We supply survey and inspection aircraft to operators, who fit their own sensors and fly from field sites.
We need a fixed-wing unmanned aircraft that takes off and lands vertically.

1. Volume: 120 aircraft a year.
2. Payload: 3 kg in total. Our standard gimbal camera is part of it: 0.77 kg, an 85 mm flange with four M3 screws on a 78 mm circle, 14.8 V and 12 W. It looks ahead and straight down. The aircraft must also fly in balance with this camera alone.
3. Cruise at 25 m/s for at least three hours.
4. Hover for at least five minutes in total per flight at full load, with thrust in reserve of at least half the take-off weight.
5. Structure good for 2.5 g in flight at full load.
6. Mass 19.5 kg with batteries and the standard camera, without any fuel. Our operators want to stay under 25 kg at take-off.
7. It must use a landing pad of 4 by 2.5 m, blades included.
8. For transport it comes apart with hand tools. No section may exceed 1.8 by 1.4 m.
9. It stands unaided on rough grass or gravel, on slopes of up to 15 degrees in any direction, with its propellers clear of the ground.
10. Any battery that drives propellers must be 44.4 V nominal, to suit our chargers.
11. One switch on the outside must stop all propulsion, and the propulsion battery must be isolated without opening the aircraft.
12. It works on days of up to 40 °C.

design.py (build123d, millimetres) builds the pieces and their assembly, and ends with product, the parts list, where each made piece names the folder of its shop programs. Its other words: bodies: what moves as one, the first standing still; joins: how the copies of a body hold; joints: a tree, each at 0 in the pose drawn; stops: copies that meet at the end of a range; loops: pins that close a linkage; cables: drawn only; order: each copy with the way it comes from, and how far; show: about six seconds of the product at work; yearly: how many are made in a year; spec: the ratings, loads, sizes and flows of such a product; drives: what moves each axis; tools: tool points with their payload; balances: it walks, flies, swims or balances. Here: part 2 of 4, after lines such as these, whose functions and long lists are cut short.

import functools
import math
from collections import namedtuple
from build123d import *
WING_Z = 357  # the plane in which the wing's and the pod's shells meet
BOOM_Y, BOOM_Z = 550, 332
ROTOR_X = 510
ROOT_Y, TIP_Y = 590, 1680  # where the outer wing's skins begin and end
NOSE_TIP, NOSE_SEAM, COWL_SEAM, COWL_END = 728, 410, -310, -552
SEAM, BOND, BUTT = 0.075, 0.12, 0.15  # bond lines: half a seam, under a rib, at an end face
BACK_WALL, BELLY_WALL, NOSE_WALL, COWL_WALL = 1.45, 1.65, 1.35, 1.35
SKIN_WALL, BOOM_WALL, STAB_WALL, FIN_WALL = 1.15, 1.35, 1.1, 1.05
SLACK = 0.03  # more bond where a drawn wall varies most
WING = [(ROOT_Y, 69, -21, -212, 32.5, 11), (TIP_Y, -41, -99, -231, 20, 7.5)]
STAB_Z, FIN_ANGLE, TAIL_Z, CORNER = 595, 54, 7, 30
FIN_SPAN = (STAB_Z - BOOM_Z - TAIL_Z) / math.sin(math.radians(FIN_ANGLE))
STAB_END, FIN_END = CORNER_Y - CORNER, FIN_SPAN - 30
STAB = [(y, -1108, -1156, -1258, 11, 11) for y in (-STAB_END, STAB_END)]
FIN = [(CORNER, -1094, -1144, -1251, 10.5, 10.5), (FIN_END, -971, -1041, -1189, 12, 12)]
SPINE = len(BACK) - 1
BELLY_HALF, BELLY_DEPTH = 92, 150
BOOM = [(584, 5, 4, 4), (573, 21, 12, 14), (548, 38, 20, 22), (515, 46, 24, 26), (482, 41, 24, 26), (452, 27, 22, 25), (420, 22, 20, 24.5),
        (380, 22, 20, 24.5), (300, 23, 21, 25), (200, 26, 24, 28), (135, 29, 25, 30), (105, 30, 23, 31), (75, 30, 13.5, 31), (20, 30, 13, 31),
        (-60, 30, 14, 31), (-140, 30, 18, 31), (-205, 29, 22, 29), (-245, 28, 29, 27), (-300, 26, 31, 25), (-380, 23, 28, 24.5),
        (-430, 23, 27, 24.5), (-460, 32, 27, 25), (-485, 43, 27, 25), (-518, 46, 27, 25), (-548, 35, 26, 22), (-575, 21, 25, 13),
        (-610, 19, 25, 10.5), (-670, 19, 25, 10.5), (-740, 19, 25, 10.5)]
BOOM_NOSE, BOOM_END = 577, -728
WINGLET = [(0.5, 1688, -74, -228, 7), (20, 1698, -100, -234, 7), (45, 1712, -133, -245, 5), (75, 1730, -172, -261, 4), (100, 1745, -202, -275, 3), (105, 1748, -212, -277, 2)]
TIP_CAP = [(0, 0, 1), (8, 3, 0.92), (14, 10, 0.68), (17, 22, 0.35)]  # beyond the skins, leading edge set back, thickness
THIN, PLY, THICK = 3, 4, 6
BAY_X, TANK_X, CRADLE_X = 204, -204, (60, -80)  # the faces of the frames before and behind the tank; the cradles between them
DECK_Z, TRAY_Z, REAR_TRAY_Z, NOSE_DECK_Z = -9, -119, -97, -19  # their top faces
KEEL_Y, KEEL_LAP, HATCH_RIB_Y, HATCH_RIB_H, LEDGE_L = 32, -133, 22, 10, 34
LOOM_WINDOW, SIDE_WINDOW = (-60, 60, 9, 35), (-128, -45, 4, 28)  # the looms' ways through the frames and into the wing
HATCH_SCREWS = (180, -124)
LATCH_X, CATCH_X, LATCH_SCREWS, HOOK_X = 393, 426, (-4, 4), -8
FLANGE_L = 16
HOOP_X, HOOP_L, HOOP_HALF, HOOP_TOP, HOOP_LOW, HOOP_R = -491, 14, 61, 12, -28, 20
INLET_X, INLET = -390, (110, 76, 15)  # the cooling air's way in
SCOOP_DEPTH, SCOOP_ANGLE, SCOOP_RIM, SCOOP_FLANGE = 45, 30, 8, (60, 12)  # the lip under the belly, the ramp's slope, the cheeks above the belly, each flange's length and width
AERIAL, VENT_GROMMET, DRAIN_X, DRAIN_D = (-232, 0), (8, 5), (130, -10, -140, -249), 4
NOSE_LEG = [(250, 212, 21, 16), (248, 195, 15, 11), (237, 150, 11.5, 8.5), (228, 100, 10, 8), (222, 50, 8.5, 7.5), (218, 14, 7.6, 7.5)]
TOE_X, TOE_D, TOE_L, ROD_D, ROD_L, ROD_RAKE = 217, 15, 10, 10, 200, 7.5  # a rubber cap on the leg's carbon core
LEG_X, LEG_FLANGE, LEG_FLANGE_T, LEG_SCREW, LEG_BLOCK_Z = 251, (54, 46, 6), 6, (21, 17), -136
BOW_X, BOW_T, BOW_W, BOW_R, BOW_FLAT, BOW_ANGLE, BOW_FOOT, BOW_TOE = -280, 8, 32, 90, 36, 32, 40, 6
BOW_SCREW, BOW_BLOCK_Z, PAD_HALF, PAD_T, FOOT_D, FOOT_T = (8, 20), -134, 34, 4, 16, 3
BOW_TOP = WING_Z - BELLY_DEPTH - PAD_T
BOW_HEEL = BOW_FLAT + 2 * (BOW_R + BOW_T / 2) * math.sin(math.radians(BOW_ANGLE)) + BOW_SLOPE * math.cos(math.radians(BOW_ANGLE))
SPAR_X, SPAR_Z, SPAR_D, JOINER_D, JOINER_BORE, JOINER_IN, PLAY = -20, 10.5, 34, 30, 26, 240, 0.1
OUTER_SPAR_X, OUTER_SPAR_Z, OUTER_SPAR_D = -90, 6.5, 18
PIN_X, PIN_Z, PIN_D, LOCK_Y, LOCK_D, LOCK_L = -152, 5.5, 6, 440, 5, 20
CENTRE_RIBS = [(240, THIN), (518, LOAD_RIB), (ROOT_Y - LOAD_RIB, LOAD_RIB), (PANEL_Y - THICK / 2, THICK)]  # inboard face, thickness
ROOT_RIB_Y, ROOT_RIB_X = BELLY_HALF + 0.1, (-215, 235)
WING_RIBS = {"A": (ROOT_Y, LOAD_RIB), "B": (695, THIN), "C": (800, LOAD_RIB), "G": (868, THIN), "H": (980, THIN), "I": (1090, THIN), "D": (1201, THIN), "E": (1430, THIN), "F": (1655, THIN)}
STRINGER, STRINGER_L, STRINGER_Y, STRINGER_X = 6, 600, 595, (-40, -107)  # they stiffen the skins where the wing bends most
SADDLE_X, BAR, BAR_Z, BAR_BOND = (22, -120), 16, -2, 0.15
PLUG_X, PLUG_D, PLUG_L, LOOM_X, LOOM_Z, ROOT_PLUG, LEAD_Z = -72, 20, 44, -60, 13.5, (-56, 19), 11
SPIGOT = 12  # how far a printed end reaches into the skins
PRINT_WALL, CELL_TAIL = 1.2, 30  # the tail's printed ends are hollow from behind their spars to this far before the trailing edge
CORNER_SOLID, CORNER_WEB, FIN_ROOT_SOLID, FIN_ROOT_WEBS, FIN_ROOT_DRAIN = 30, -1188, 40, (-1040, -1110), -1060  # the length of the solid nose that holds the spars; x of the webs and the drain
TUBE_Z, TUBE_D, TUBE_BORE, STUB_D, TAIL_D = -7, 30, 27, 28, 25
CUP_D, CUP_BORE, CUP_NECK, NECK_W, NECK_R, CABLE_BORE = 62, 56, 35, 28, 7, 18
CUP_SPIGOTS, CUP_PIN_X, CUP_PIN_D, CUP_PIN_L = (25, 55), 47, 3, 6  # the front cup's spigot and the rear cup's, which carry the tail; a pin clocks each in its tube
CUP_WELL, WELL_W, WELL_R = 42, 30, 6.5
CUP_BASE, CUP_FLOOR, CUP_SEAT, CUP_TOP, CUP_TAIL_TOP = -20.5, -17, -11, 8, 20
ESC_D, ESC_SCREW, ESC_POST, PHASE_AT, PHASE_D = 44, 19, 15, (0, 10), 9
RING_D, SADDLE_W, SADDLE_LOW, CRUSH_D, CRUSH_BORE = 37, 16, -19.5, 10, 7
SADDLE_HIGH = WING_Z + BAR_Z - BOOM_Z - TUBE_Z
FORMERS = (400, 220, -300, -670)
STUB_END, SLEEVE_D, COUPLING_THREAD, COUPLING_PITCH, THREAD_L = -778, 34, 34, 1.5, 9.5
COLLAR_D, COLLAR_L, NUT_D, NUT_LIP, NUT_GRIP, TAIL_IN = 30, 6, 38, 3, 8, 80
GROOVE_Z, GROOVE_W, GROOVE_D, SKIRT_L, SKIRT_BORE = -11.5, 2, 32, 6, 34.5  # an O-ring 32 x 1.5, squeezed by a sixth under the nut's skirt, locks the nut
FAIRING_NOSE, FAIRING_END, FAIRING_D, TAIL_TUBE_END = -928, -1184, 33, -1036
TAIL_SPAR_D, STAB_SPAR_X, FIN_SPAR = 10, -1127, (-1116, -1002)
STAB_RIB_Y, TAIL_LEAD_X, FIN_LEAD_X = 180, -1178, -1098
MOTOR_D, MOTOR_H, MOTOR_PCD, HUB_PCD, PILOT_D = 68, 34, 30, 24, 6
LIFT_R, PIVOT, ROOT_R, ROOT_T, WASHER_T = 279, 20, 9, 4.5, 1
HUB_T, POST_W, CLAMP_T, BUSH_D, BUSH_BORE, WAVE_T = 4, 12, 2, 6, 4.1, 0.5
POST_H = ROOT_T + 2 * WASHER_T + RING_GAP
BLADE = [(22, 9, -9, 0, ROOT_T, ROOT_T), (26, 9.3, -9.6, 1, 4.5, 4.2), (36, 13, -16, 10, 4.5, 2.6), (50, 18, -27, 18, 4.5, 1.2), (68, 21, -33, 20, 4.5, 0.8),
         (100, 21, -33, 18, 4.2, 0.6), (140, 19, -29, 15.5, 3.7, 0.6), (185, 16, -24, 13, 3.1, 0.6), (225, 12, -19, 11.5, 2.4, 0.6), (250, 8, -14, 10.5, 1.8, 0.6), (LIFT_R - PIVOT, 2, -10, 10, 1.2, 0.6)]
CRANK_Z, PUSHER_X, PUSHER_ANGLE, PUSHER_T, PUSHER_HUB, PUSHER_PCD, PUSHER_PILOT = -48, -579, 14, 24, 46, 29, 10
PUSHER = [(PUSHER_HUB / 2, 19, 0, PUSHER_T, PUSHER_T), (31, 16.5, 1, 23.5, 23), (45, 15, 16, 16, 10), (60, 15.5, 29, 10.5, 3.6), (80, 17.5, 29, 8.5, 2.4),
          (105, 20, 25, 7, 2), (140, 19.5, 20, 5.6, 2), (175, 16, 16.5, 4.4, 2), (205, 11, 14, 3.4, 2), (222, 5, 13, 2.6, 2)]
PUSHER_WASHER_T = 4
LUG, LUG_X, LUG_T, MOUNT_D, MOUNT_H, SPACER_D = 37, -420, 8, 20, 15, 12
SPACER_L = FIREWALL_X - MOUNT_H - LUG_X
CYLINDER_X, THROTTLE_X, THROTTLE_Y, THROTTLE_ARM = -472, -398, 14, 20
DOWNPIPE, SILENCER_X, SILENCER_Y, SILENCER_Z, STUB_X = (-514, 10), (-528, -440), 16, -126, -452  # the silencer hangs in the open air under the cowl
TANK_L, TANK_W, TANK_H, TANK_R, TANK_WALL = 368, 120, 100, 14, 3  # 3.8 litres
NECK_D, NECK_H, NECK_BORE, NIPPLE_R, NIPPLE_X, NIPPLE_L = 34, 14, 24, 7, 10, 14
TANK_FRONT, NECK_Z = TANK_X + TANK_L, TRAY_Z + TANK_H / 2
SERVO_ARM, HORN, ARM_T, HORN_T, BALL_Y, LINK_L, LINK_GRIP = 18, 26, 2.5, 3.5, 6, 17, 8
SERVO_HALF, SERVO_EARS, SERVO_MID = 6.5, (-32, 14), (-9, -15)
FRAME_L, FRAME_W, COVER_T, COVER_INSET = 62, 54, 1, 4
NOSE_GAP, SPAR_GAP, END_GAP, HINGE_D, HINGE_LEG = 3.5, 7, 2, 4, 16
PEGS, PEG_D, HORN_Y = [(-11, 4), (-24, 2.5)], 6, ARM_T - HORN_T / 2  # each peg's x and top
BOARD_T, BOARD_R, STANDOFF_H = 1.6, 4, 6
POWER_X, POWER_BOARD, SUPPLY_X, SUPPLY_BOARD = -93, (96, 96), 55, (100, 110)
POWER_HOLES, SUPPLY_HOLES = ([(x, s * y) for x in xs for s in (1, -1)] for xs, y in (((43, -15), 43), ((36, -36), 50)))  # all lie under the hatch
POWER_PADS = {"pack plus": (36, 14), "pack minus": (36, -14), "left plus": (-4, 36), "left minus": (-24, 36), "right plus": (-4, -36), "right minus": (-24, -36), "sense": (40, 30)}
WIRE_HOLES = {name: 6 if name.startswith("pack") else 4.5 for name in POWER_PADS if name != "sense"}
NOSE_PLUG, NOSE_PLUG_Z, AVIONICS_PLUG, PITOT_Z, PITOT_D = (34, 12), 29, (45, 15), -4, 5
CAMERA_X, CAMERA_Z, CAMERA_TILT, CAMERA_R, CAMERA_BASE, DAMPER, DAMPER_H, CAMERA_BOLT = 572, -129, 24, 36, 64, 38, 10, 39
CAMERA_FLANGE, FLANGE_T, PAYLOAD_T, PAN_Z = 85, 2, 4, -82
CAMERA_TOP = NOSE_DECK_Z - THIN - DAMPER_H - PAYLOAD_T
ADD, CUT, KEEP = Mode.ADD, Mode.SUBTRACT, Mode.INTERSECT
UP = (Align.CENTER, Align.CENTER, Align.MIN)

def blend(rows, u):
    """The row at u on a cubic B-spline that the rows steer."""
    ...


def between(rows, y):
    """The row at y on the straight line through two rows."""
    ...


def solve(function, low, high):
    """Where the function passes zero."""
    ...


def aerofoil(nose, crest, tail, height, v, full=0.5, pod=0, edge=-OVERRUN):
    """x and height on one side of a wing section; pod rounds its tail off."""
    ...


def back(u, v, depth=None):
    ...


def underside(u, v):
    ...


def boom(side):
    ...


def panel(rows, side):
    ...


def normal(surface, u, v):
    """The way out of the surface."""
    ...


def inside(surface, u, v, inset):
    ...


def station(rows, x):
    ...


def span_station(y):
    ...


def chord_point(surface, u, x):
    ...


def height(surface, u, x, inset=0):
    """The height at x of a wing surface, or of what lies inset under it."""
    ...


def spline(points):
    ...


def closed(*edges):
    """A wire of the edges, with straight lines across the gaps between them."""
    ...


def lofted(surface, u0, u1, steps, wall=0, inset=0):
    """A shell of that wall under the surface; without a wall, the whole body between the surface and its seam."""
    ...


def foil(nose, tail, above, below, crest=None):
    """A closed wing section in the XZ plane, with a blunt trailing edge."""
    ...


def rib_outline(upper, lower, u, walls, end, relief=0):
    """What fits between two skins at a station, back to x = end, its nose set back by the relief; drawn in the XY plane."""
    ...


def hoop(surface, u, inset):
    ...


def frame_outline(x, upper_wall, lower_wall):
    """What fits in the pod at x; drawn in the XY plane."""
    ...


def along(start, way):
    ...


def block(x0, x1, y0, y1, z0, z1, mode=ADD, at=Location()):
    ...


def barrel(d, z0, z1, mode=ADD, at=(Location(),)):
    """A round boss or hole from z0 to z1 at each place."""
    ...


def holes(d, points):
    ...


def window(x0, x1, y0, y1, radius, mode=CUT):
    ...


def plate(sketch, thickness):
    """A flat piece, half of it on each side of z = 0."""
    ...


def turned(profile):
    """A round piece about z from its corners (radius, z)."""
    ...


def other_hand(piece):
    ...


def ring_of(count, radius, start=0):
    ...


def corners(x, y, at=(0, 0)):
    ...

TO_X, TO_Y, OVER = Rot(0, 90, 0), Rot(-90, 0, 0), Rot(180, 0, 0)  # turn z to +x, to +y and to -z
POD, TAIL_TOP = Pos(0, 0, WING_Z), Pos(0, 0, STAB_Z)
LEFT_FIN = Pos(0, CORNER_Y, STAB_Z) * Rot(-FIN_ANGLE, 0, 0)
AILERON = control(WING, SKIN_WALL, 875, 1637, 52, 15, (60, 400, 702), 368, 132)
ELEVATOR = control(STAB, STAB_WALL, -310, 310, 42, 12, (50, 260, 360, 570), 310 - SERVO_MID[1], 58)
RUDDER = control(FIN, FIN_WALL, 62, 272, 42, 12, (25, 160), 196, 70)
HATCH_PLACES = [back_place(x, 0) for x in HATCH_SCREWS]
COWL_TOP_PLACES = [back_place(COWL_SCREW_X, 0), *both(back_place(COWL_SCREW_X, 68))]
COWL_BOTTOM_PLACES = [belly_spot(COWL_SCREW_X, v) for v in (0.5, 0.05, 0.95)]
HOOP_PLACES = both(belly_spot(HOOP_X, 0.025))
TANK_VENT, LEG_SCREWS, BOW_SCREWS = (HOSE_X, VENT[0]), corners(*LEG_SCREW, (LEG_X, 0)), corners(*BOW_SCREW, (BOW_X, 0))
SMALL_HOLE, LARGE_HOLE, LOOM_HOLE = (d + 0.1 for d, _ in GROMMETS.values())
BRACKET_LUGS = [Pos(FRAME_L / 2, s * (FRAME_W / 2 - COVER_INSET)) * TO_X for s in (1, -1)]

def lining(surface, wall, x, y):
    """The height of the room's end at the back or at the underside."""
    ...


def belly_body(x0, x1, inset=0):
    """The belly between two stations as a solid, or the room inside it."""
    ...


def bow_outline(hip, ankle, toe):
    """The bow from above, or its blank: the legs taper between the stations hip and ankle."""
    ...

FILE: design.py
def make_leg_bow():
    radius = BOW_R + BOW_T / 2
    run = radius * math.sin(math.radians(BOW_ANGLE))
    reach, low = radius * math.tan(math.radians(BOW_ANGLE / 2)), FOOT_T + BOW_T / 2 - BOW_TOP
    half = [(BOW_FLAT + reach, -BOW_T / 2), (BOW_HEEL - reach, low), (BOW_HEEL + BOW_FOOT, low)]
    with BuildPart() as part:
        with BuildSketch(Plane.YZ):
            with BuildLine():
                FilletPolyline(*[(-y, z) for y, z in half[::-1]], *half, radius=radius)
            trace(line_width=BOW_T)
        extrude(amount=BOW_W / 2, both=True)
        extrude(bow_outline(BOW_FLAT + run, BOW_HEEL - run, BOW_HEEL + BOW_FOOT), amount=BOW_TOP, both=True, mode=KEEP)
        barrel(5.5, -BOW_T, 0, CUT, corners(*BOW_SCREW))
    return part.part


ROD_PLACE = Pos(TOE_X, 0, TOE_D / 2 - WING_Z) * Rot(0, ROD_RAKE, 0)
LEG_SEAT = -BELLY_DEPTH - LEG_FLANGE_T


def make_nose_leg():
    """A fairing and a flange round the carbon rod that carries the load."""
    with BuildPart() as part:
        add(Solid.make_loft([Pos(x, 0, z - WING_Z) * Wire.make_ellipse(length, width) for x, z, length, width in NOSE_LEG]))
        with BuildSketch(Plane((LEG_X, 0, LEG_SEAT))):
            RectangleRounded(*LEG_FLANGE)
        extrude(amount=2 * LEG_FLANGE_T)
        add(belly_body(LEG_X - LEG_FLANGE[0] / 2, LEG_X + LEG_FLANGE[0] / 2, -0.03), mode=CUT)
        barrel(2 * TOE_D, 0, TOE_L, CUT, [ROD_PLACE])
        barrel(ROD_D + 0.2, 0, ROD_L + 10, CUT, [ROD_PLACE])
        barrel(4.5, LEG_SEAT, TRAY_Z, CUT, LEG_SCREWS)
    return part.part


def hatch_ledge(x0, x1, screw):
    with BuildPart() as part:
        block(x0, x1, -62, 62, 39, 70)
        add(lofted(back, SPINE - 4, SPINE + 4, 16, inset=BACK_WALL + 0.08), mode=KEEP)
        for y in (-26, 26):
            block(x0 + 3, x1 - 3, y - 17, y + 17, 39, 45, CUT)
        barrel(5, -20, 0, CUT, [screw])
    return part.part


def make_front_ledge(): return hatch_ledge(BAY_X - LEDGE_L, BAY_X, HATCH_PLACES[0])
def make_rear_ledge(): return hatch_ledge(HATCH_SCREWS[1] + 10 - LEDGE_L, HATCH_SCREWS[1] + 10, HATCH_PLACES[1])


def make_cowl_flange():
    """Drawn as it lies on the printer: z points aft."""
    with BuildPart() as part:
        for z in (0, FLANGE_L / 2, FLANGE_L):
            with BuildSketch(Plane.XY.offset(z)):
                add(frame_outline(COWL_SEAM - z, COWL_WALL + 0.1, COWL_WALL + 0.1))
        loft()
        with BuildSketch():
            add(frame_outline(COWL_SEAM - FLANGE_L, COWL_WALL + 7, COWL_WALL + 7))
        extrude(amount=FLANGE_L, mode=CUT)
        barrel(4, -12, 0, CUT, [FLANGE_PLACE.inverse() * place for place in COWL_TOP_PLACES + COWL_BOTTOM_PLACES])
    return part.part


FLANGE_PLACE = Location(Plane((COWL_SEAM, 0, 0), x_dir=(0, -1, 0), z_dir=(-1, 0, 0)))


def make_cowl_hoop():
    """Bonded in the cowl's top, it ties the two halves together at their free end."""
    with BuildPart() as part:
        for x in (HOOP_X - HOOP_L / 2, HOOP_X, HOOP_X + HOOP_L / 2):
            with BuildSketch(Plane.YZ.offset(x)):
                add(frame_outline(x, COWL_WALL, COWL_WALL + 0.1))
        loft()
        block(HOOP_X - HOOP_L, HOOP_X + HOOP_L, -BELLY_HALF, BELLY_HALF, -BELLY_DEPTH, HOOP_LOW, CUT)
        with BuildSketch(Plane.YZ.offset(HOOP_X)):
            window(-HOOP_HALF, HOOP_HALF, -BELLY_DEPTH, HOOP_TOP, HOOP_R, ADD)
        extrude(amount=HOOP_L, both=True, mode=CUT)
        barrel(4, -20, 0, CUT, HOOP_PLACES)
    return part.part


def make_air_scoop():
    """It reaches below the leg bow's wake and turns ram air up onto the cylinder's fins. Its cheeks stand in the cowl's inlet, its flanges lie on the cowl's floor."""
    lip, half, slope = INLET_X + INLET[0] / 2 - INLET[2], INLET[1] / 2 - 2 * BUTT, math.radians(SCOOP_ANGLE)
    end, rim = lip - SCOOP_DEPTH / math.tan(slope), SCOOP_RIM - BELLY_DEPTH
    length, width = SCOOP_FLANGE
    with BuildPart() as part:
        block(lip - length, lip, -half - width, half + width, -BELLY_DEPTH, TRAY_Z)
        add(belly_body(end, lip, COWL_WALL + BOND), mode=KEEP)
        add(belly_body(end, lip, COWL_WALL + BOND + PRINT_WALL), mode=CUT)
        for reach, floor, mode in ((half, -BELLY_DEPTH - PRINT_WALL / math.cos(slope), ADD), (half - PRINT_WALL, -BELLY_DEPTH, CUT)):
            with BuildSketch(Plane.XZ):
                Polygon((lip, floor - SCOOP_DEPTH), (lip, rim), (end, rim), (end, floor), align=None)
            extrude(amount=reach, both=True, mode=mode)
    return part.part


PAD_CROWN = 16


def make_latch_pad():
    with BuildPart() as part:
        block(-9, 9, -4, 4, -8, 0)
        fillet(part.edges().filter_by(Axis.Z), 3)
        barrel(2 * PAD_CROWN, -9, 9, KEEP, [Pos(0, 0, -PAD_CROWN) * TO_X])
        barrel(1.7, -8, 0, CUT, [(x, 0) for x in LATCH_SCREWS])
    return part.part


def make_nose_tip():
    """z points forward from the shells' ends."""
    rim = frame_outline(NOSE_TIP, -BOND, -BOND)
    with BuildPart() as part:
        for z, size in ((0, 1), (5, 0.78), (10, 0.5), (13, 0.3)):
            with BuildSketch(Plane.XY.offset(z)):
                add(rim.scale(size, about=(0, PITOT_Z, 0)))
        loft()
        barrel(11, -12, 0, at=[(0, PITOT_Z - 1)])
        barrel(PITOT_D + 0.1, -12, 13, CUT, [(0, PITOT_Z)])
    return part.part


NECK_AXIS = Pos(TANK_FRONT, 0, TANK_H / 2) * TO_X


def tank_body(inset):
    with BuildPart() as part:
        block(TANK_X + inset, TANK_FRONT - inset, inset - TANK_W / 2, TANK_W / 2 - inset, inset, TANK_H - inset)
        fillet(part.edges(), TANK_R - inset)
        barrel(NECK_D - 2 * inset, -TANK_R, NECK_H - inset, at=[NECK_AXIS])
        fillet(part.edges().filter_by(GeomType.CIRCLE).filter_by(lambda e: e.is_closed).sort_by(Axis.X)[0], 1 + inset)
    return part.part


def make_fuel_tank():
    with BuildPart() as part:
        add(tank_body(0))
        add(tank_body(TANK_WALL), mode=CUT)
        barrel(NECK_BORE, 0, NECK_H, CUT, [NECK_AXIS])
    return part.part


# ======== Wings but for the winglets and ailerons

def centre_rib(index):
    y, thickness = CENTRE_RIBS[index]
    u = span_station(y + thickness)
    with BuildSketch() as sketch:
        add(rib_outline(back, underside, u, (BACK_WALL + SLACK, SKIN_WALL + SLACK), WING[0][3] + 34, relief=0.8 if index == 0 else 0))
        holes(SPAR_D + 0.1, [(SPAR_X, SPAR_Z)])
        if index == 1:
            holes(LOOM_HOLE, [(LOOM_X, LOOM_Z)])
        if index in (1, 2):
            for x in SADDLE_X:
                window(x - BAR / 2 - BAR_BOND, x + BAR / 2 + BAR_BOND, BAR_Z - BAR_BOND, BAR_Z + BAR + BAR_BOND, 0)
            holes(14, [(-93, 9), (44, 6)])
        if index == 2:
            holes(PIN_D + 0.2, [(PIN_X, PIN_Z)])
            holes(10.1, [ROOT_PLUG])
        if index in (0, 3):
            window(LOOM_X - 16, LOOM_X + 16, 2, 23, 5)
            holes(20, [(40, 9), (-105, 9)])
    return plate(sketch, thickness)


def make_root_rib():
    """It closes the wing against the pod: spar, back, underskin and the belly's rim are all bonded to it."""
    stations = [ROOT_RIB_X[0] + (ROOT_RIB_X[1] - ROOT_RIB_X[0]) * k / 20 for k in range(21)]
    top, bottom = ([(x, lining(surface, wall, x, ROOT_RIB_Y + THIN)) for x in stations] for surface, wall in ((back, BACK_WALL), (underside, SKIN_WALL + SLACK)))
    with BuildSketch() as sketch:
        add(Face(closed(spline(top), spline(bottom[::-1]))))
        holes(SPAR_D + 0.1, [(SPAR_X, SPAR_Z)])
        window(*SIDE_WINDOW, 8)
        window(30, 170, 4, 22, 8)
    return plate(sketch, THIN)


def make_inner_rib(): return centre_rib(0)
def make_boom_rib(): return centre_rib(1)
def make_joint_rib(): return centre_rib(2)
def make_seam_rib(): return centre_rib(3)


def make_hardpoint():
    with BuildPart() as part:
        block(-BAR / 2, BAR / 2, CENTRE_RIBS[1][0] - BOOM_Y, ROOT_Y - BOOM_Y, 0, BAR)
        barrel(6, 0, BAR, CUT)
    return part.part


def make_socket_plate():
    with BuildSketch() as sketch:
        window(-PLUG_L / 2 - 8, PLUG_L / 2 + 8, sum(CENTRE_RIBS[1]) - BOOM_Y, CENTRE_RIBS[2][0] - BOOM_Y, 0, ADD)
        SlotOverall(PLUG_L + 0.1, PLUG_D + 0.1, mode=CUT)
    return plate(sketch, THIN)


def make_joiner_plug():
    """It is bonded into the joiner, and takes the screw that keeps the wing on."""
    with BuildPart() as part:
        barrel(JOINER_BORE - PLAY, -LOCK_L / 2, LOCK_L / 2)
        chamfer(part.edges().filter_by(GeomType.CIRCLE), 0.5)
        barrel(LOCK_D, -JOINER_BORE, JOINER_BORE, CUT, [TO_Y])
    return part.part


def hinge_x(c, y):
    """x of a control's hinge line at a station of its panel."""
    start, way = c.hinge.position, Plane(c.hinge).y_dir
    return start.X + way.X * (y - start.Y) / way.Y


def stringer_place(side, x, y=STRINGER_Y):
    """Where the stringer that begins at x passes a station: z runs along it, x into the wing. It follows a straight line of the skin."""
    surface = panel(WING, side)
    v = chord_point(surface, STRINGER_Y, x)
    here, further = (inside(surface, at, v, SKIN_WALL + (SLACK if side > 0 else 3 * SLACK) + BOND + STRINGER / 2) for at in (y, y + STRINGER_L))
    return Location(Plane(here, x_dir=-normal(surface, y + STRINGER_L / 2, v), z_dir=further - here))


STRINGERS = [(side, x) for side in (1, -1) for x in STRINGER_X]


def make_wing_stringer():
    with BuildPart() as part:
        Box(STRINGER, STRINGER, STRINGER_L, align=UP)
    return part.part


def wing_rib(letter):
    y, thickness = WING_RIBS[letter]
    end = hinge_x(AILERON, y) + SPAR_GAP + PLY + 0.05 if letter in "HIDE" else between(WING, y)[3] + 34
    with BuildSketch() as sketch:
        add(rib_outline(panel(WING, 1), panel(WING, -1), y + thickness + (letter == "D"), (SKIN_WALL, SKIN_WALL + SLACK), end))
        holes(OUTER_SPAR_D + 0.1, [(OUTER_SPAR_X, OUTER_SPAR_Z)])
        if letter in "ABC":
            holes(JOINER_D, [(SPAR_X, SPAR_Z)])
        if letter == "A":
            holes(PIN_D + 0.05, [(PIN_X, PIN_Z)])
            holes(10.1, [ROOT_PLUG])
            holes(20, [(25, 8)])
        if letter in "BCGHI":
            holes(SMALL_HOLE if letter == "C" else 7, [(ROOT_PLUG[0], LEAD_Z)])
            for side, x in STRINGERS:
                notch = Plane(stringer_place(side, x, y + thickness / 2))
                with Locations(Pos(notch.origin.X, notch.origin.Z) * Rot(0, 0, math.degrees(math.atan2(notch.x_dir.Z, notch.x_dir.X)))):
                    window(-STRINGER, STRINGER / 2 + 0.08, -STRINGER / 2 - 0.3, STRINGER / 2 + 0.3, 0)
        if letter == "D":
            holes(11, [(ROOT_PLUG[0] - 3, 1)])
        if letter in "ADE":
            holes(13, [(-123, 7)])
    return plate(sketch, thickness)


def make_wing_rib_a(): return wing_rib("A")
def make_wing_rib_b(): return wing_rib("B")
def make_wing_rib_c(): return wing_rib("C")
def make_wing_rib_d(): return wing_rib("D")
def make_wing_rib_e(): return wing_rib("E")
def make_wing_rib_f(): return wing_rib("F")
def make_wing_rib_g(): return wing_rib("G")
def make_wing_rib_h(): return wing_rib("H")
def make_wing_rib_i(): return wing_rib("I")


def spigot(rows, wall, y0, y1, at=Location()):
    """The stub of a printed end that the skins are bonded on."""
    sections = [at * Pos(0, y, 0) * Rot(90, 0, 0) * rib_outline(panel(rows, 1), panel(rows, -1), y, (wall + SLACK,) * 2, between(rows, y)[3] + 24, 0.4) for y in (y0, y1)]
    return Solid.make_loft([section.outer_wire() for section in sections], ruled=True)


def panel_foil(row):
    _, nose, crest, tail, above, below = row
    return foil(nose, tail, above, below, crest)


def make_left_winglet():
    _, nose, crest, tail, above, below = WING[1]
    with BuildPart() as part:
        add(Solid.make_loft([Pos(0, TIP_Y + out, 0) * foil(nose - set_back, tail, above * k, below * k, crest - set_back / 2) for out, set_back, k in TIP_CAP]))
        add(Solid.make_loft([Pos(0, y, z) * TO_Y * foil(front, rear, half, half) for z, y, front, rear, half in WINGLET]))
        add(spigot(WING, SKIN_WALL, TIP_Y - SPIGOT, TIP_Y + 1))
        barrel(OUTER_SPAR_D + 0.2, TIP_Y - SPIGOT, TIP_Y + 2, CUT, [Pos(OUTER_SPAR_X, 0, OUTER_SPAR_Z) * TO_Y])
        block(-150, -106, TIP_Y - SPIGOT, TIP_Y + 2, -1.5, 11, CUT)
    return part.part


def make_right_winglet(): return other_hand(make_left_winglet())


def room(c, x, y):
    """The lowest and highest z between a panel's skins, at x and y of a control's hinge frame."""
    p = (c.hinge * Pos(x, y)).position
    return [height(panel(c.rows, side), p.Y, p.X, c.wall + BOND) - p.Z for side in (-1, 1)]


def rear_spar(c, beyond):
    """Drawn with its length along x."""
    stations = [-beyond + (c.span + 2 * beyond) * k / 4 for k in range(5)]
    low, high = zip(*(room(c, SPAR_GAP, y) for y in stations))
    with BuildSketch() as sketch:
        Polygon(*zip(stations, low), *zip(stations[::-1], high[::-1]), align=None)
        holes(HINGE_D + 0.05, [(y, 0) for y in c.knuckles])
    return plate(sketch, PLY)


def make_wing_rear_spar(): return rear_spar(AILERON, END_GAP)
def make_stabiliser_rear_spar(): return rear_spar(ELEVATOR, 11)
def make_fin_rear_spar(): return rear_spar(RUDDER, 5)


def surface_section(c):
    """The control surface's corners (x, z) about its hinge line: a bevelled nose and a 1.5 trailing edge."""
    return [(5, -2), (5, 2), (0, c.thick / 2), (-c.chord, 0.75), (-c.chord, -0.75), (0, -c.thick / 2)]


NOTCH_X, NOTCH_D = 1.5, 10


def control_surface(c):
    with BuildPart() as part:
        with BuildSketch(Plane.XZ):
            Polygon(*surface_section(c), align=None)
        extrude(amount=c.span, dir=(0, 1, 0))
        barrel(NOTCH_D, -c.thick, c.thick, CUT, [(NOTCH_X, y) for y in c.knuckles])
        barrel(HINGE_D + 0.05, -HINGE_LEG - 1, 0, CUT, [Pos(0, y, 0) * TO_X for y in c.knuckles])
        barrel(PEG_D, -c.thick, c.thick, CUT, [(x, c.horn + HORN_Y) for x, _ in PEGS])
    return part.part


def make_aileron(): return control_surface(AILERON)
def make_elevator(): return control_surface(ELEVATOR)
def make_rudder(): return control_surface(RUDDER)


def make_horn():
    with BuildPart() as part:
        with BuildSketch(Plane.XZ):
            Polygon((PEGS[1][0] - 4, -5), (PEGS[1][0] - 4, -9), (-3.3, -HORN - 3.2), (4, -HORN + 2), (PEGS[0][0] + 4, -7), align=None)
            with Locations((0, -HORN)):
                Circle(4.6)
            holes(3.1, [(0, -HORN)])
        extrude(amount=HORN_T / 2, both=True)
        for x, top in PEGS:
            barrel(PEG_D - 0.2, -9, top, at=[(x, 0)])
    return part.part


COVER_SCREWS = corners(FRAME_L / 2 - COVER_INSET, FRAME_W / 2 - COVER_INSET)


def servo_seat():
    """Centred on the servo's bay; the servo goes in from -z."""
    with BuildPart() as part:
        with BuildSketch(Plane.XY.offset(-SERVO_HALF)):
            RectangleRounded(FRAME_L, FRAME_W, 3)
            RectangleRounded(FRAME_L - 4, FRAME_W - 4, 1, mode=CUT)
        extrude(amount=2 * SERVO_HALF)
        ears = [x - SERVO_MID[0] for x in SERVO_EARS]
        block(1 - FRAME_L / 2, ears[0] + 4, -6, 6, 1, SERVO_HALF)
        block(ears[1] - 4, FRAME_L / 2 - 1, -6, 6, 1, SERVO_HALF)
        barrel(1.7, -SERVO_HALF, SERVO_HALF, CUT, [(x, 0) for x in ears])
        barrel(6, -FRAME_W, FRAME_W, CUT, [Pos(-11, 0, 0) * TO_Y])
    return part.part


def make_servo_frame():
    with BuildPart() as part:
        add(servo_seat())
        barrel(7, -SERVO_HALF, SERVO_HALF, at=COVER_SCREWS)
        barrel(1.7, -SERVO_HALF, SERVO_HALF, CUT, COVER_SCREWS)
    return part.part

def make_throttle_bracket():
    """Two screws hold its lugs to the firewall."""
    with BuildPart() as part:
        add(servo_seat())
        for lug in BRACKET_LUGS:
            block(-SERVO_HALF, SERVO_HALF, -COVER_INSET, COVER_INSET, -11, 0, at=lug)
        barrel(2.3, -11, 0, CUT, BRACKET_LUGS)
    return part.part


def make_servo_cover():
    with BuildSketch() as sketch:
        with Locations(SERVO_MID):
            RectangleRounded(FRAME_L, FRAME_W, 3)
            holes(2.4, COVER_SCREWS)
        window(-14, 14, -1, ARM_T + 1, 1.5)
    return plate(sketch, COVER_T)


# ======== Tail

def make_stabiliser_rib():
    with BuildSketch() as sketch:
        add(rib_outline(panel(STAB, 1), panel(STAB, -1), 0, (STAB_WALL + SLACK,) * 2, hinge_x(ELEVATOR, 0) + SPAR_GAP + PLY))
        holes(TAIL_SPAR_D + 0.1, [(STAB_SPAR_X, 0)])
        holes(7, [(TAIL_LEAD_X, -1.5)])
    return plate(sketch, THIN)


FIN_RIB_Y = RUDDER.horn + SERVO_MID[1] - FRAME_W / 2 - THIN  # along the rudder's hinge


def make_fin_rib():
    stations = [SPAR_GAP + PLY + 14 * k for k in range(7)]
    low, high = zip(*(room(RUDDER, x, FIN_RIB_Y + THIN * (x < 60)) for x in stations))
    with BuildSketch() as sketch:
        add(Face(closed(spline(list(zip(stations, low))), spline(list(zip(stations, high))[::-1]))))
        holes(6, [(21, 0), (50, -2)])
    return plate(sketch, THIN)


FIN_SPAR_WAY = Vector(FIN_SPAR[1] - FIN_SPAR[0], FIN_END - CORNER).normalized()
FIN_SPAR_PLACE = along(Vector(FIN_SPAR[0], CORNER) - FIN_SPAR_WAY * 4, FIN_SPAR_WAY)
FIN_SPAR_L = 292


def cells(sections, solid, webs):
    """The hollows of a printed end, from its solid nose aft, parted by webs. sections: each one's place, row and wall."""
    def outline(row, wall, k):
        _, nose, crest, tail, above, _ = row
        x0, x1 = [nose - solid, *(x - PRINT_WALL for x in webs)][k], [*webs, tail + CELL_TAIL][k]
        side = functools.partial(aerofoil, nose, crest, tail, above)
        top = [side(solve(lambda v: side(v)[0] - x0 - (x1 - x0) * i / 4, 0, 1)) for i in range(5)]
        return closed(*(spline([(x, 0, s * (z - wall)) for x, z in top[::s]]) for s in (1, -1)))
    return [Solid.make_loft([place * outline(row, wall, k) for place, row, wall in sections], ruled=True) for k in range(len(webs) + 1)]


def make_left_tail_corner():
    """Its cells are open at both ends, for the powder and the elevator's lead."""
    radius = CORNER / math.tan(math.radians(FIN_ANGLE / 2))
    bend = [Pos(0, STAB_END, -radius) * Rot(-FIN_ANGLE * k / 6, 0, 0) * Pos(0, 0, radius) for k in range(7)]
    rows = [(0, *STAB[1][1:]), (6, *FIN[0][1:])]
    fin = TAIL_TOP.inverse() * LEFT_FIN
    stepped, end = STAB_WALL + SLACK + BOND + PRINT_WALL, CORNER + SPIGOT + 1
    way = [(Pos(0, STAB_END - SPIGOT - 1, 0), STAB[1], stepped), *((place, between(rows, k), stepped if k in (0, 6) else PRINT_WALL) for k, place in enumerate(bend)),
           (fin * Pos(0, end, 0), between(FIN, end), stepped)]
    with BuildPart() as part:
        add(Solid.make_loft([place * panel_foil(between(rows, k)) for k, place in enumerate(bend)]))
        add(spigot(STAB, STAB_WALL, STAB_END - SPIGOT, STAB_END + 1))
        add(spigot(FIN, FIN_WALL, CORNER - 1, CORNER + SPIGOT, fin))
        add(cells(way, CORNER_SOLID, [CORNER_WEB]), mode=CUT)
        barrel(TAIL_SPAR_D + 0.1, -SPIGOT, 6.5, CUT, [Pos(STAB_SPAR_X, STAB_END, 0) * TO_Y])
        barrel(TAIL_SPAR_D + 0.1, -0.5, 30, CUT, [fin * FIN_SPAR_PLACE])
    return part.part


def fairing(nose, inset):
    """The body round the tail tube from x = nose aft, or with an inset the room in its rear."""
    radius, tip = FAIRING_D / 2 - inset, (FAIRING_END + inset, 5 - inset)
    front = (nose, radius if inset else TAIL_D / 2 + 1.5)
    with BuildPart() as part:
        with BuildSketch(Plane.XY.shift_origin((0, FIN_SPAN, 0))):
            with BuildLine():
                shoulder = front if inset else ThreePointArc(front, (nose - 20, radius - 0.7), (nose - 40, radius)) @ 1
                Line(shoulder, (FAIRING_END + 90, radius))
                TangentArc((FAIRING_END + 90, radius), tip, tangent=(-1, 0))
                Polyline(tip, (tip[0], 0), (nose, 0), front)
            make_face()
        revolve(axis=Axis((0, FIN_SPAN, 0), (1, 0, 0)))
    return part.part


def make_left_fin_root():
    """Its cells are open into the fin, for the powder and the leads; the first ends above the tube's socket."""
    axis = Pos(0, FIN_SPAN, 0) * TO_X
    stepped = FIN_WALL + SLACK + BOND + PRINT_WALL
    way = [(FIN_END - SPIGOT - 1, stepped), (FIN_END + PRINT_WALL, stepped), (FIN_END + 3 * PRINT_WALL, PRINT_WALL)]
    short, deep = (cells([(Pos(0, y, 0), between(FIN, y), wall) for y, wall in (*way, (floor, PRINT_WALL))], FIN_ROOT_SOLID, FIN_ROOT_WEBS) for floor in (FIN_SPAN - FAIRING_D / 2, FIN_SPAN - 2))
    with BuildPart() as part:
        add(fairing(FAIRING_NOSE, 0))
        add(Solid.make_loft([Pos(0, y, 0) * panel_foil(between(FIN, y)) for y in (FIN_END, FIN_SPAN - 2)], ruled=True))
        add(spigot(FIN, FIN_WALL, FIN_END - SPIGOT, FIN_END + 1))
        add([short[0], *deep[1:], fairing(FIN_ROOT_WEBS[0] - 2 * PRINT_WALL, PRINT_WALL)], mode=CUT)
        barrel(TAIL_D + 0.1, TAIL_TUBE_END, FAIRING_NOSE, CUT, [axis])
        barrel(20, FIN_LEAD_X, TAIL_TUBE_END, CUT, [axis])
        barrel(DRAIN_D, -FAIRING_D, 0, CUT, [Pos(FIN_ROOT_DRAIN, FIN_SPAN, 0) * Rot(FIN_ANGLE, 0, 0)])
        barrel(TAIL_SPAR_D + 0.1, FIN_SPAR_L - 40, FIN_SPAR_L + 0.5, CUT, [FIN_SPAR_PLACE])
    return part.part


def make_right_tail_corner(): return other_hand(make_left_tail_corner())
def make_right_fin_root(): return other_hand(make_left_fin_root())


# ======== Booms

CUP_PINS = [Pos(-CUP_PIN_X, 0, TUBE_Z + TUBE_D / 2), Pos(CUP_PIN_X, 0, TAIL_Z + STUB_D / 2)]  # their heads, flush with the tubes


def motor_cup(tail):
    """The motor hangs under its floor."""
    spigots = [(Pos(0, 0, TUBE_Z) * TO_X * OVER, TUBE_BORE, CABLE_BORE)] + [(Pos(0, 0, TAIL_Z) * TO_X, TAIL_D, CABLE_BORE - 2)] * tail
    end = CUP_NECK + CUP_SPIGOTS[tail]
    with BuildPart() as part:
        barrel(CUP_D, CUP_BASE, CUP_TOP)
        block(-CUP_NECK, CUP_NECK if tail else 0, -NECK_W / 2, NECK_W / 2, CUP_BASE, CUP_TOP)
        fillet(part.edges().filter_by(Axis.Z).filter_by(lambda e: abs(e.center().X) < CUP_NECK - 1 and abs(abs(e.center().Y) - NECK_W / 2) < 0.01), NECK_R)
        if tail:
            block(CUP_WELL / 2, CUP_NECK, -NECK_W / 2, NECK_W / 2, CUP_TOP, CUP_TAIL_TOP)
        for place, bore, cable in spigots:
            barrel(bore - PLAY, CUP_NECK, end, at=[place])
            chamfer(part.edges().filter_by(GeomType.CIRCLE).sort_by(Axis(place.position, Plane(place).z_dir))[-1], 0.5)
            barrel(cable, CUP_WELL / 2 - 4, end, CUT, [place])
        barrel(CUP_PIN_D + PLAY, -CUP_PIN_L - 3, 0, CUT, CUP_PINS[:1 + tail])
        barrel(CUP_BORE, CUP_SEAT, CUP_TAIL_TOP, CUT)
        with BuildSketch(Plane.XY.offset(CUP_SEAT)):
            RectangleRounded(CUP_WELL, WELL_W, WELL_R)
        extrude(amount=CUP_FLOOR - CUP_SEAT, mode=CUT)
        barrel(4.5, CUP_BASE, CUP_FLOOR, CUT, ring_of(4, MOTOR_PCD / 2, 45))
        barrel(PHASE_D, CUP_BASE, CUP_FLOOR, CUT, [PHASE_AT])
        barrel(3, CUP_BASE, CUP_SEAT, CUT, ring_of(2, ESC_SCREW, 90))
    return part.part


def make_front_motor_cup(): return motor_cup(False)
def make_rear_motor_cup(): return motor_cup(True)


def make_boom_saddle():
    """The tube runs along z."""
    with BuildPart() as part:
        with BuildSketch() as sketch:
            Circle(RING_D / 2)
            window(-SADDLE_W / 2, SADDLE_W / 2, SADDLE_LOW, SADDLE_HIGH, 0, ADD)
            fillet(sketch.vertices().filter_by(lambda v: abs(math.hypot(v.X, v.Y) - RING_D / 2) < 0.01 and abs(v.Y) > 1), 4)
            Circle((TUBE_D + PLAY) / 2, mode=CUT)
        extrude(amount=SADDLE_W / 2, both=True)
        barrel(CRUSH_D + PLAY, SADDLE_LOW, SADDLE_HIGH, CUT, [TO_Y])
    return part.part


def make_saddle_sleeve():
    """It takes the boom screw's clamping force past the tube."""
    return tube(CRUSH_D, CRUSH_BORE, SADDLE_HIGH - SADDLE_LOW)


def boom_former(index):
    """z lies along the boom."""
    x = FORMERS[index]
    axis, bore = (TAIL_Z, STUB_D) if x < -ROTOR_X else (TUBE_Z, TUBE_D)
    with BuildPart() as part:
        for z in (-4, 4):
            top, bottom = (hoop(boom(side), station(BOOM, x + z), BOOM_WALL + BOND) for side in (1, -1))
            top[0], top[-1] = bottom[0], bottom[-1] = (top[0][0], 0), (top[-1][0], 0)
            with BuildSketch(Plane.XY.offset(z)):
                add(Face(closed(spline(top), spline(bottom[::-1]))))
        loft(ruled=True)
        barrel(bore + PLAY, -4, 4, CUT, [(0, axis)])
    return part.part


def make_boom_former_a(): return boom_former(0)
def make_boom_former_b(): return boom_former(1)
def make_boom_former_c(): return boom_former(2)
def make_boom_former_d(): return boom_former(3)


SLEEVE_L, NUT_L = BOOM_END - STUB_END - 0.5, SKIRT_L + NUT_GRIP + COLLAR_L + NUT_LIP
# The turned pieces: corners (radius, z) from the bore round the outside
SLEEVE = [(STUB_D / 2 + 0.025, -SLEEVE_L), (SLEEVE_D / 2 - 0.5, -SLEEVE_L), (SLEEVE_D / 2, 0.5 - SLEEVE_L),
          *((d / 2, GROOVE_Z + s * GROOVE_W / 2) for d, s in ((SLEEVE_D, -1), (GROOVE_D, -1), (GROOVE_D, 1), (SLEEVE_D, 1))), (SLEEVE_D / 2, -1), (SLEEVE_D / 2 - 1, 0), (STUB_D / 2 + 0.025, 0)]
COLLAR = [(TAIL_D / 2 + 0.025, 0), (COLLAR_D / 2 - 0.3, 0), (COLLAR_D / 2, 0.3), (COLLAR_D / 2, COLLAR_L - 0.3), (COLLAR_D / 2 - 0.3, COLLAR_L), (TAIL_D / 2 + 0.025, COLLAR_L)]
NUT = [(TAIL_D / 2 + 0.25, -NUT_L), (NUT_D / 2 - 1, -NUT_L), (NUT_D / 2, 1 - NUT_L), (NUT_D / 2, -0.5), (NUT_D / 2 - 0.5, 0),
       (SKIRT_BORE / 2 + 0.5, 0), (SKIRT_BORE / 2, -1), (SKIRT_BORE / 2, -SKIRT_L), (COUPLING_THREAD / 2, -SKIRT_L), (COUPLING_THREAD / 2, NUT_LIP - NUT_L), (TAIL_D / 2 + 0.25, NUT_LIP - NUT_L)]
SPACER_TAP, SPACER_DRILL = 14, 18


def make_coupling_sleeve(): return turned(SLEEVE)  # thread M34 x 1.5
def make_coupling_collar(): return turned(COLLAR)
def make_coupling_nut(): return turned(NUT)


# ======== Propellers

def blade_point(rows, u, s, side):
    """On a blade's suction side (-1) or pressure side (1); s runs from the leading edge aft."""
    x, lead, trail, pitch, thick, edge = blend(rows, u)
    y, swell = lead + (trail - lead) * s, (thick - edge) * s * (1 - s)
    return Vector(x, y, -y * math.tan(math.radians(pitch)) - 1.2 * swell + side * (edge + 6.75 * swell * (1 - s)) / 2)


def blade(rows, steps):
    wires = []
    for k in range(steps + 1):
        sides = [[blade_point(rows, k * (len(rows) - 1) / steps, i / 8, side) for i in range(9)] for side in (1, -1)]
        wires.append(closed(spline(sides[0]), spline(sides[1][::-1])))
    return Solid.make_loft(wires)


def make_clockwise_blade():
    """Carbon and epoxy, with its fibres led round the eye; bought in balanced pairs."""
    with BuildPart() as part:
        with BuildSketch():
            Circle(ROOT_R)
            window(0, BLADE[0][0], -ROOT_R, ROOT_R, 0, ADD)
            Circle(BUSH_D / 2 + 0.1, mode=CUT)
        extrude(amount=ROOT_T / 2, both=True)
        add(blade(BLADE, 20))
    return part.part


def make_anticlockwise_blade(): return other_hand(make_clockwise_blade())


HUB_D, HUB_SCREWS, PIVOTS = 38, ring_of(2, HUB_PCD / 2, 90), ring_of(2, PIVOT)


def hub_outline():
    with BuildSketch() as sketch:
        Circle(HUB_D / 2)
        SlotCenterToCenter(2 * PIVOT, 2 * ROOT_R)
        fillet(sketch.vertices().filter_by(lambda v: abs(math.hypot(v.X, v.Y) - HUB_D / 2) < 0.01 and abs(v.Y) > 1), 4)
        holes(4.3, HUB_SCREWS)
        holes(BUSH_BORE, PIVOTS)
        Circle(PILOT_D / 2, mode=CUT)
    return sketch


def make_propeller_hub():
    with BuildPart() as part:
        extrude(hub_outline().sketch, amount=HUB_T)
        with BuildSketch(Plane.XY.offset(HUB_T)):
            SlotCenterToCenter(HUB_PCD, POST_W, rotation=90)
            holes(4.3, HUB_SCREWS)
            Circle(PILOT_D / 2, mode=CUT)
        extrude(amount=POST_H)
    return part.part


def make_clamp_plate(): return plate(hub_outline(), CLAMP_T)
def make_pivot_bush(): return tube(BUSH_D, BUSH_BORE, POST_H)


PUSHER_ROWS = [(r, half, -half, *rest) for r, half, *rest in PUSHER]
PUSHER_BOLTS = ring_of(4, PUSHER_PCD / 2)


def make_pusher_propeller():
    """17.5 x 13 inches. After varnishing it is balanced on a mandrel, with more varnish on the lighter blade."""
    with BuildPart() as part:
        root, half = PUSHER[0][:2]
        with BuildSketch():
            add(Face(closed(*(Edge.make_three_point_arc((s * root, s * half), (0, s * root), (-s * root, s * half)) for s in (1, -1)))))
        extrude(amount=PUSHER_T)
        with PolarLocations(0, 2):
            add(Pos(0, 0, PUSHER_T / 2) * blade(PUSHER_ROWS, 3 * len(PUSHER) - 3))
        barrel(PUSHER_PILOT, 0, PUSHER_T, CUT)
        barrel(5.2, 0, PUSHER_T, CUT, PUSHER_BOLTS)
    return part.part


def make_pusher_washer():
    with BuildSketch() as sketch:
        Circle(PUSHER_HUB / 2 - 1)
        holes(5.5, PUSHER_BOLTS)
        Circle(PUSHER_PILOT / 2 + 0.2, mode=CUT)
    return plate(sketch, PUSHER_WASHER_T)


def make_engine_spacer():
    with BuildPart() as part:
        barrel(SPACER_D, 0, SPACER_L)
        chamfer(part.edges().filter_by(GeomType.CIRCLE), 0.5)
        for d, depth in ((5, SPACER_TAP), (4.2, SPACER_DRILL)):
            barrel(d, 0, depth, CUT, [Location(), Pos(0, 0, SPACER_L) * OVER])
    return part.part


# ======== Boards

def bare_board(size, screws, wires=()):
    with BuildPart() as part:
        with BuildSketch():
            RectangleRounded(*size, BOARD_R)
            holes(3.2, screws)
            for name in wires:
                holes(WIRE_HOLES[name], [POWER_PADS[name]])
        extrude(amount=BOARD_T)
    return part.part


def make_power_board(): return bare_board(POWER_BOARD, POWER_HOLES, WIRE_HOLES)
def make_supply_board(): return bare_board(SUPPLY_BOARD, SUPPLY_HOLES)


# ======== Bought units

def tube(d, bore, length, cross=()):
    """A tube along z; cross: diameter, z and (start, end) along y of each hole across it."""
    with BuildPart() as part:
        barrel(d, 0, length)
        barrel(bore, 0, length, CUT)
        for hole, z, reach in cross:
            barrel(hole, *reach, CUT, [Pos(0, 0, z) * TO_Y])
    return part.part


TUBE_HALF, JOINER_L, THROUGH, ABOVE = ROTOR_X - CUP_NECK, JOINER_IN + sum(WING_RIBS["C"]) - ROOT_Y, (-20, 20), (0, 20)


def make_centre_spar(): return tube(SPAR_D, JOINER_D, 2 * ROOT_Y, [(LOCK_D + 0.3, ROOT_Y + s * LOCK_Y, THROUGH) for s in (1, -1)])
def make_wing_joiner(): return tube(JOINER_D - PLAY, JOINER_BORE, JOINER_L, [(LOCK_D + 0.3, LOCK_Y - ROOT_Y + JOINER_IN, THROUGH)])
def make_outer_spar(): return tube(OUTER_SPAR_D, OUTER_SPAR_D - 3, TIP_Y + 1 - ROOT_Y)
def make_boom_tube(): return tube(TUBE_D, TUBE_BORE, 2 * TUBE_HALF, [(CRUSH_D + PLAY, TUBE_HALF + x, THROUGH) for x in SADDLE_X] + [(16.1, TUBE_HALF + PLUG_X, ABOVE)]
                                  + [(CUP_PIN_D + PLAY, TUBE_HALF + s * (ROTOR_X - CUP_PIN_X), ABOVE) for s in (1, -1)])
def make_stub_tube(): return tube(STUB_D, TAIL_D + PLAY / 2, -STUB_END - ROTOR_X - CUP_NECK, [(CUP_PIN_D + PLAY, -STUB_END - ROTOR_X - CUP_PIN_X, ABOVE)])
def make_tail_tube(): return tube(TAIL_D - PLAY / 2, TAIL_D - 2, STUB_END + TAIL_IN - TAIL_TUBE_END)
def make_stabiliser_spar(): return tube(TAIL_SPAR_D, TAIL_SPAR_D - 2, 2 * STAB_END + 12)
def make_fin_spar(): return tube(TAIL_SPAR_D, TAIL_SPAR_D - 2, FIN_SPAR_L)
def make_leg_rod(): return turned([(0, 0), (ROD_D / 2, 0), (ROD_D / 2, ROD_L), (0, ROD_L)])


def make_leg_cap():
    with BuildPart() as part:
        barrel(TOE_D, -TOE_D / 2, TOE_L)
        fillet(part.edges().sort_by(Axis.Z)[0], TOE_D / 2 - 0.1)
        barrel(ROD_D + 0.05, 0, TOE_L, CUT)
    return part.part


# The lift motor, a 6215 outrunner: its mounting face is z = 0, the propeller's seat z = MOTOR_H
MOTOR_BEARINGS = (1, 19)


def make_motor_base():
    with BuildPart() as part:
        barrel(MOTOR_D - 6, 0, 5)
        barrel(24, 5, 24)
        barrel(16, 0, 24, CUT)
        barrel(19, 0, 6, CUT)
        barrel(19, MOTOR_BEARINGS[1], 24, CUT)
        barrel(4, 0, 5, CUT, ring_of(4, MOTOR_PCD / 2, 45))
        barrel(8, 0, 5, CUT, ring_of(8, 24.5, 22.5))
    return part.part


def make_motor_stator():
    with BuildPart() as part:
        with BuildSketch(Plane.XY.offset(8)):
            Circle(19)
            with PolarLocations(24, 24):
                Rectangle(12, 2.4)
            with PolarLocations(29.6, 24):
                Rectangle(1.4, 6)
            Circle(12, mode=CUT)
        extrude(amount=15)
        with BuildSketch(Plane.XY.offset(6)):
            with PolarLocations(24.5, 24):
                Rectangle(8, 4.8)
        extrude(amount=19)
    return part.part


def make_motor_bearing(): return turned([(5, 0), (9.5, 0), (9.5, 5), (5, 5)])  # 6800-ZZ


def make_motor_bell():
    with BuildPart() as part:
        barrel(MOTOR_D, 6, MOTOR_H - 3)
        chamfer(part.edges().sort_by(Axis.Z)[-1], 2)
        barrel(MOTOR_D - 2.4, 6, MOTOR_H - 7, CUT)
        with BuildSketch(Plane.XY.offset(8)):
            with PolarLocations(32, 28):
                Rectangle(2, 5.6)
        extrude(amount=15)
        barrel(12, MOTOR_H - 7, MOTOR_H, CUT, ring_of(6, 23.5))
        barrel(31, MOTOR_H - 9.5, MOTOR_H)
        barrel(9.96, 0.5, MOTOR_H - 9)
        barrel(PILOT_D - 0.05, MOTOR_H, MOTOR_H + 3)
        barrel(4, MOTOR_H - 9, MOTOR_H, CUT, HUB_SCREWS)
    return part.part


def make_speed_controller():
    """It passes through the nacelle's opening; its leads plug in underneath."""
    with BuildPart() as part:
        with BuildSketch(Plane.XY.offset(9)):
            with Locations(*[(0, s * y) for y in (2.5, 7.5, 12.5) for s in (1, -1)]):
                Rectangle(ESC_D + 2, 2)
            Circle(ESC_D / 2 - 1, mode=KEEP)
        extrude(amount=7)
        barrel(ESC_D, 0, 9)
        barrel(8, 2, 9, CUT, ring_of(2, ESC_SCREW, 90))
        for y in (-9, 2.3):
            block(-18, -10, y, y + 6.7, -13, 0)
        barrel(3.4, 0, 2, CUT, ring_of(2, ESC_SCREW, 90))
    return part.part


def make_engine():
    """A 35 cc two-stroke, cylinder down, with a rear exhaust."""
    with BuildPart() as part:
        barrel(56, -505, LUG_X - LUG_T, at=[TO_X])
        barrel(34, -535, -505, at=[TO_X])
        barrel(58, -545, -535, at=[TO_X])
        with BuildSketch(Plane.YZ.offset(LUG_X)):
            for angle in (45, -45):
                SlotCenterToCenter(2 * math.hypot(LUG, LUG), 14, rotation=angle)
            Circle(28)
            holes(5.3, corners(LUG, LUG))
        extrude(amount=-LUG_T)
        barrel(40, -88, -10, at=[(CYLINDER_X, 0)])
        with BuildSketch(*[Plane((CYLINDER_X, 0, -38 - 5 * k)) for k in range(10)]):
            RectangleRounded(56, 54, 10)
        extrude(amount=1.5)
        barrel(14, CYLINDER_X, -420, at=[Pos(0, 0, -76) * TO_X])
        barrel(18, -420, -402, at=[Pos(0, 0, -76) * TO_X])
        block(DOWNPIPE[0], CYLINDER_X, DOWNPIPE[1] - 7, DOWNPIPE[1] + 7, -66, -51)
        barrel(16, SILENCER_Z, -50, at=[DOWNPIPE])
        barrel(30, *SILENCER_X, at=[Pos(0, SILENCER_Y, SILENCER_Z) * TO_X])
        barrel(14, SILENCER_Z - 26, SILENCER_Z, at=[(STUB_X, SILENCER_Y)])
        barrel(11, SILENCER_Z - 26, SILENCER_Z, CUT, [(STUB_X, SILENCER_Y)])
        block(LUG_X, THROTTLE_X + 12, -8.5, 8.5, -12, 12)
        barrel(16.5, THROTTLE_X + 12, THROTTLE_X + 19, at=[TO_X])
        barrel(14, THROTTLE_X - 10, THROTTLE_X + 19, CUT, [TO_X])
        barrel(4.1, -12, 12, CUT, [Pos(THROTTLE_X, 0, 0) * TO_Y])
        barrel(15.1, -545, -490, CUT, [TO_X])
    return part.part


def make_crankshaft():
    """With the generator's rotor and the propeller's drive flange; z points aft from the flange."""
    with BuildPart() as part:
        barrel(64, -42, -23)
        barrel(59, -42, -33, CUT)
        barrel(40, -23, 0)
        barrel(15, -88, -23)
        barrel(PUSHER_PILOT - 0.1, 0, PUSHER_T + PUSHER_WASHER_T)
        barrel(5, -14, 0, CUT, PUSHER_BOLTS)
    return part.part


def lever(length):
    """An arm about y that points to -z, with a hole for a ball stud."""
    with BuildSketch(Plane.XZ) as sketch:
        with Locations((0, -length / 2)):
            SlotCenterToCenter(length, 8, rotation=90)
        holes(3.1, [(0, -length)])
    return sketch.sketch


def make_throttle():
    with BuildPart() as part:
        extrude(lever(THROTTLE_ARM), amount=ARM_T, dir=(0, 1, 0))
        barrel(4, -THROTTLE_Y - 10, 0, at=[TO_Y])
        barrel(13.4, -0.4, 0.4, at=[Pos(0, -THROTTLE_Y, 0) * Rot(0, -45, 0)])
    return part.part


def make_servo_case():
    with BuildPart() as part:
        block(-27, 9, -36, -3, -SERVO_HALF, SERVO_HALF)
        fillet(part.edges().filter_by(Axis.Y), 2)
        block(SERVO_EARS[0] - 3.5, SERVO_EARS[1] + 3.5, SERVO_MID[1] - 4, SERVO_MID[1] + 4, -1, 1)
        barrel(2.4, -1, 1, CUT, [(x, SERVO_MID[1]) for x in SERVO_EARS])
        barrel(6, -12, -3, CUT, [TO_Y])
    return part.part


def make_servo_arm():
    with BuildPart() as part:
        extrude(lever(SERVO_ARM), amount=ARM_T, dir=(0, 1, 0))
        barrel(8, -2.5, 0, at=[TO_Y])
        barrel(5.9, -11.8, 0, at=[TO_Y])  # 25-tooth spline
    return part.part


def make_ball_stud():
    with BuildPart() as part:
        Sphere(2.8)
        barrel(2.6, ARM_T - BALL_Y, 0)
        barrel(5, ARM_T - BALL_Y, ARM_T - BALL_Y + 0.7)
        barrel(3, -BALL_Y - 6, ARM_T - BALL_Y)
    return part.part


def make_ball_socket():
    with BuildPart() as part:
        barrel(8, -1.8, 1.8)
        block(0, 7, -2, 2, -1.8, 1.8)
        barrel(5.4, 6, LINK_L, at=[TO_X])
        Sphere(2.83, mode=CUT)
        barrel(3, LINK_L - LINK_GRIP - 2, LINK_L, CUT, [TO_X])
    return part.part


def make_hinge_fork():
    with BuildPart() as part:
        barrel(4.6, -2.4, 2.4, at=[TO_Y])
        barrel(HINGE_D, 0, HINGE_LEG, at=[TO_X])
        block(-3, 2.9, -0.9, 0.9, -3, 3, CUT)
        barrel(1.2, -1, 1, at=[TO_Y])
    return part.part


def make_hinge_tongue():
    with BuildPart() as part:
        barrel(4.4, -0.8, 0.8, at=[TO_Y])
        block(-4, 0, -0.8, 0.8, -1.5, 1.5)
        barrel(HINGE_D, -HINGE_LEG, -3, at=[TO_X])
        barrel(1.3, -1, 1, CUT, [TO_Y])
    return part.part


def make_camera_base():
    with BuildPart() as part:
        barrel(CAMERA_BASE, PAN_Z - CAMERA_TOP, 0)
        barrel(20.1, PAN_Z - CAMERA_TOP, PAN_Z - CAMERA_TOP + 16, CUT)
        barrel(CAMERA_FLANGE, -FLANGE_T, 0)
        barrel(3.4, -FLANGE_T, 0, CUT, ring_of(4, CAMERA_BOLT, 45))
    return part.part


def make_camera_yoke():
    top = PAN_Z - CAMERA_Z - 0.5
    with BuildPart() as part:
        with BuildSketch(Plane.XZ):
            Circle(CAMERA_R - 4)
            Polygon((-CAMERA_R + 4.3, 4), (CAMERA_R - 4.3, 4), (13, top - 3), (-13, top - 3), align=None)
        extrude(amount=CAMERA_R + 3, both=True)
        fillet(part.faces().filter_by(Axis.Y).edges(), 5)
        block(-40, 40, 5 - CAMERA_R, CAMERA_R - 5, -40, top - 8, CUT)
        barrel(CAMERA_BASE - 2, top - 8, top)
        barrel(20, top, top + 16)
        barrel(14.1, 1 - CAMERA_R, CAMERA_R - 1, CUT, [TO_Y])
    return part.part


def make_camera_ball():
    with BuildPart() as part:
        Sphere(CAMERA_R)
        block(-40, 40, 5.5 - CAMERA_R, CAMERA_R - 5.5, -40, 40, KEEP)
        barrel(14, 1.2 - CAMERA_R, CAMERA_R - 1.2, at=[TO_Y])
        barrel(42, 0, 58, at=[TO_X])
        barrel(36, 52, 58, CUT, [TO_X])
    return part.part


def make_camera_window(): return turned([(0, 0), (18, 0), (18, 2), (0, 2)])


def make_toggle_latch():
    """Its sprung bail bears on the catch's hook."""
    reach = CATCH_X - LATCH_X + HOOK_X + 0.63
    with BuildPart() as part:
        block(-9, 9, -5.5, 5.5, 0, 5.4)
        block(-9, 9, -4.7, 4.7, 0.8, 4.6, CUT)
        block(-16, -9, -5.5, 5.5, 4.6, 5.4)
        barrel(2.4, 0, 0.8, CUT, [(x, 0) for x in LATCH_SCREWS])
        barrel(5, 4.6, 5.4, CUT, [(x, 0) for x in LATCH_SCREWS])
        with BuildSketch(Plane.XY.offset(2)):
            window(-1, reach + 1.5, -6.9, 6.9, 2, ADD)
            window(-2, reach, -5.4, 5.4, 0.5)
        extrude(amount=1.5)
    return part.part


def make_latch_catch():
    with BuildPart() as part:
        block(HOOK_X - 0.5, 7.5, -4, 4, 0, 0.8)
        block(HOOK_X - 0.5, HOOK_X + 0.5, -4, 4, 0, 5)
        barrel(2.4, 0, 0.8, CUT, [(x, 0) for x in LATCH_SCREWS])
    return part.part


def connector(d, length, nose, depth, wider=0):
    """One half of a round or oblong connector behind z = 0: a plug's nose stands out, a socket's (depth < 0) is sunk in. A rib keys them."""
    with BuildPart() as part:
        play, mode = (0, ADD) if depth > 0 else (0.1, CUT)
        for size, reach, how in ((d, -length, ADD), (nose + play, depth, mode)):
            with BuildSketch():
                SlotOverall(size + wider, size) if wider else Circle(size / 2)
            extrude(amount=reach, mode=how)
        block(0, (nose + wider) / 2 + 0.7 + play, -0.6 - play, 0.6 + play, min(depth, 0), max(depth, 0), mode)
    return part.part


PLUG_Z = -6  # where the boom's plug meets its socket


def make_boom_plug():
    top = WING_Z + PLUG_Z - BOOM_Z - TUBE_Z
    with BuildPart() as part:
        add(connector(PLUG_D, top - TUBE_D / 2, 14, 8, PLUG_L - PLUG_D))
        barrel(16, -top - 6, 0)
    return part.part


def make_boom_socket(): return connector(PLUG_D, 22, 14, -8.5, PLUG_L - PLUG_D)
def make_wing_plug(): return connector(10, 14, 6, 6)
def make_wing_socket(): return connector(10, 14, 6, -6.5)
def make_tail_plug(): return connector(TAIL_D - 2.1, 14, 10, 6)
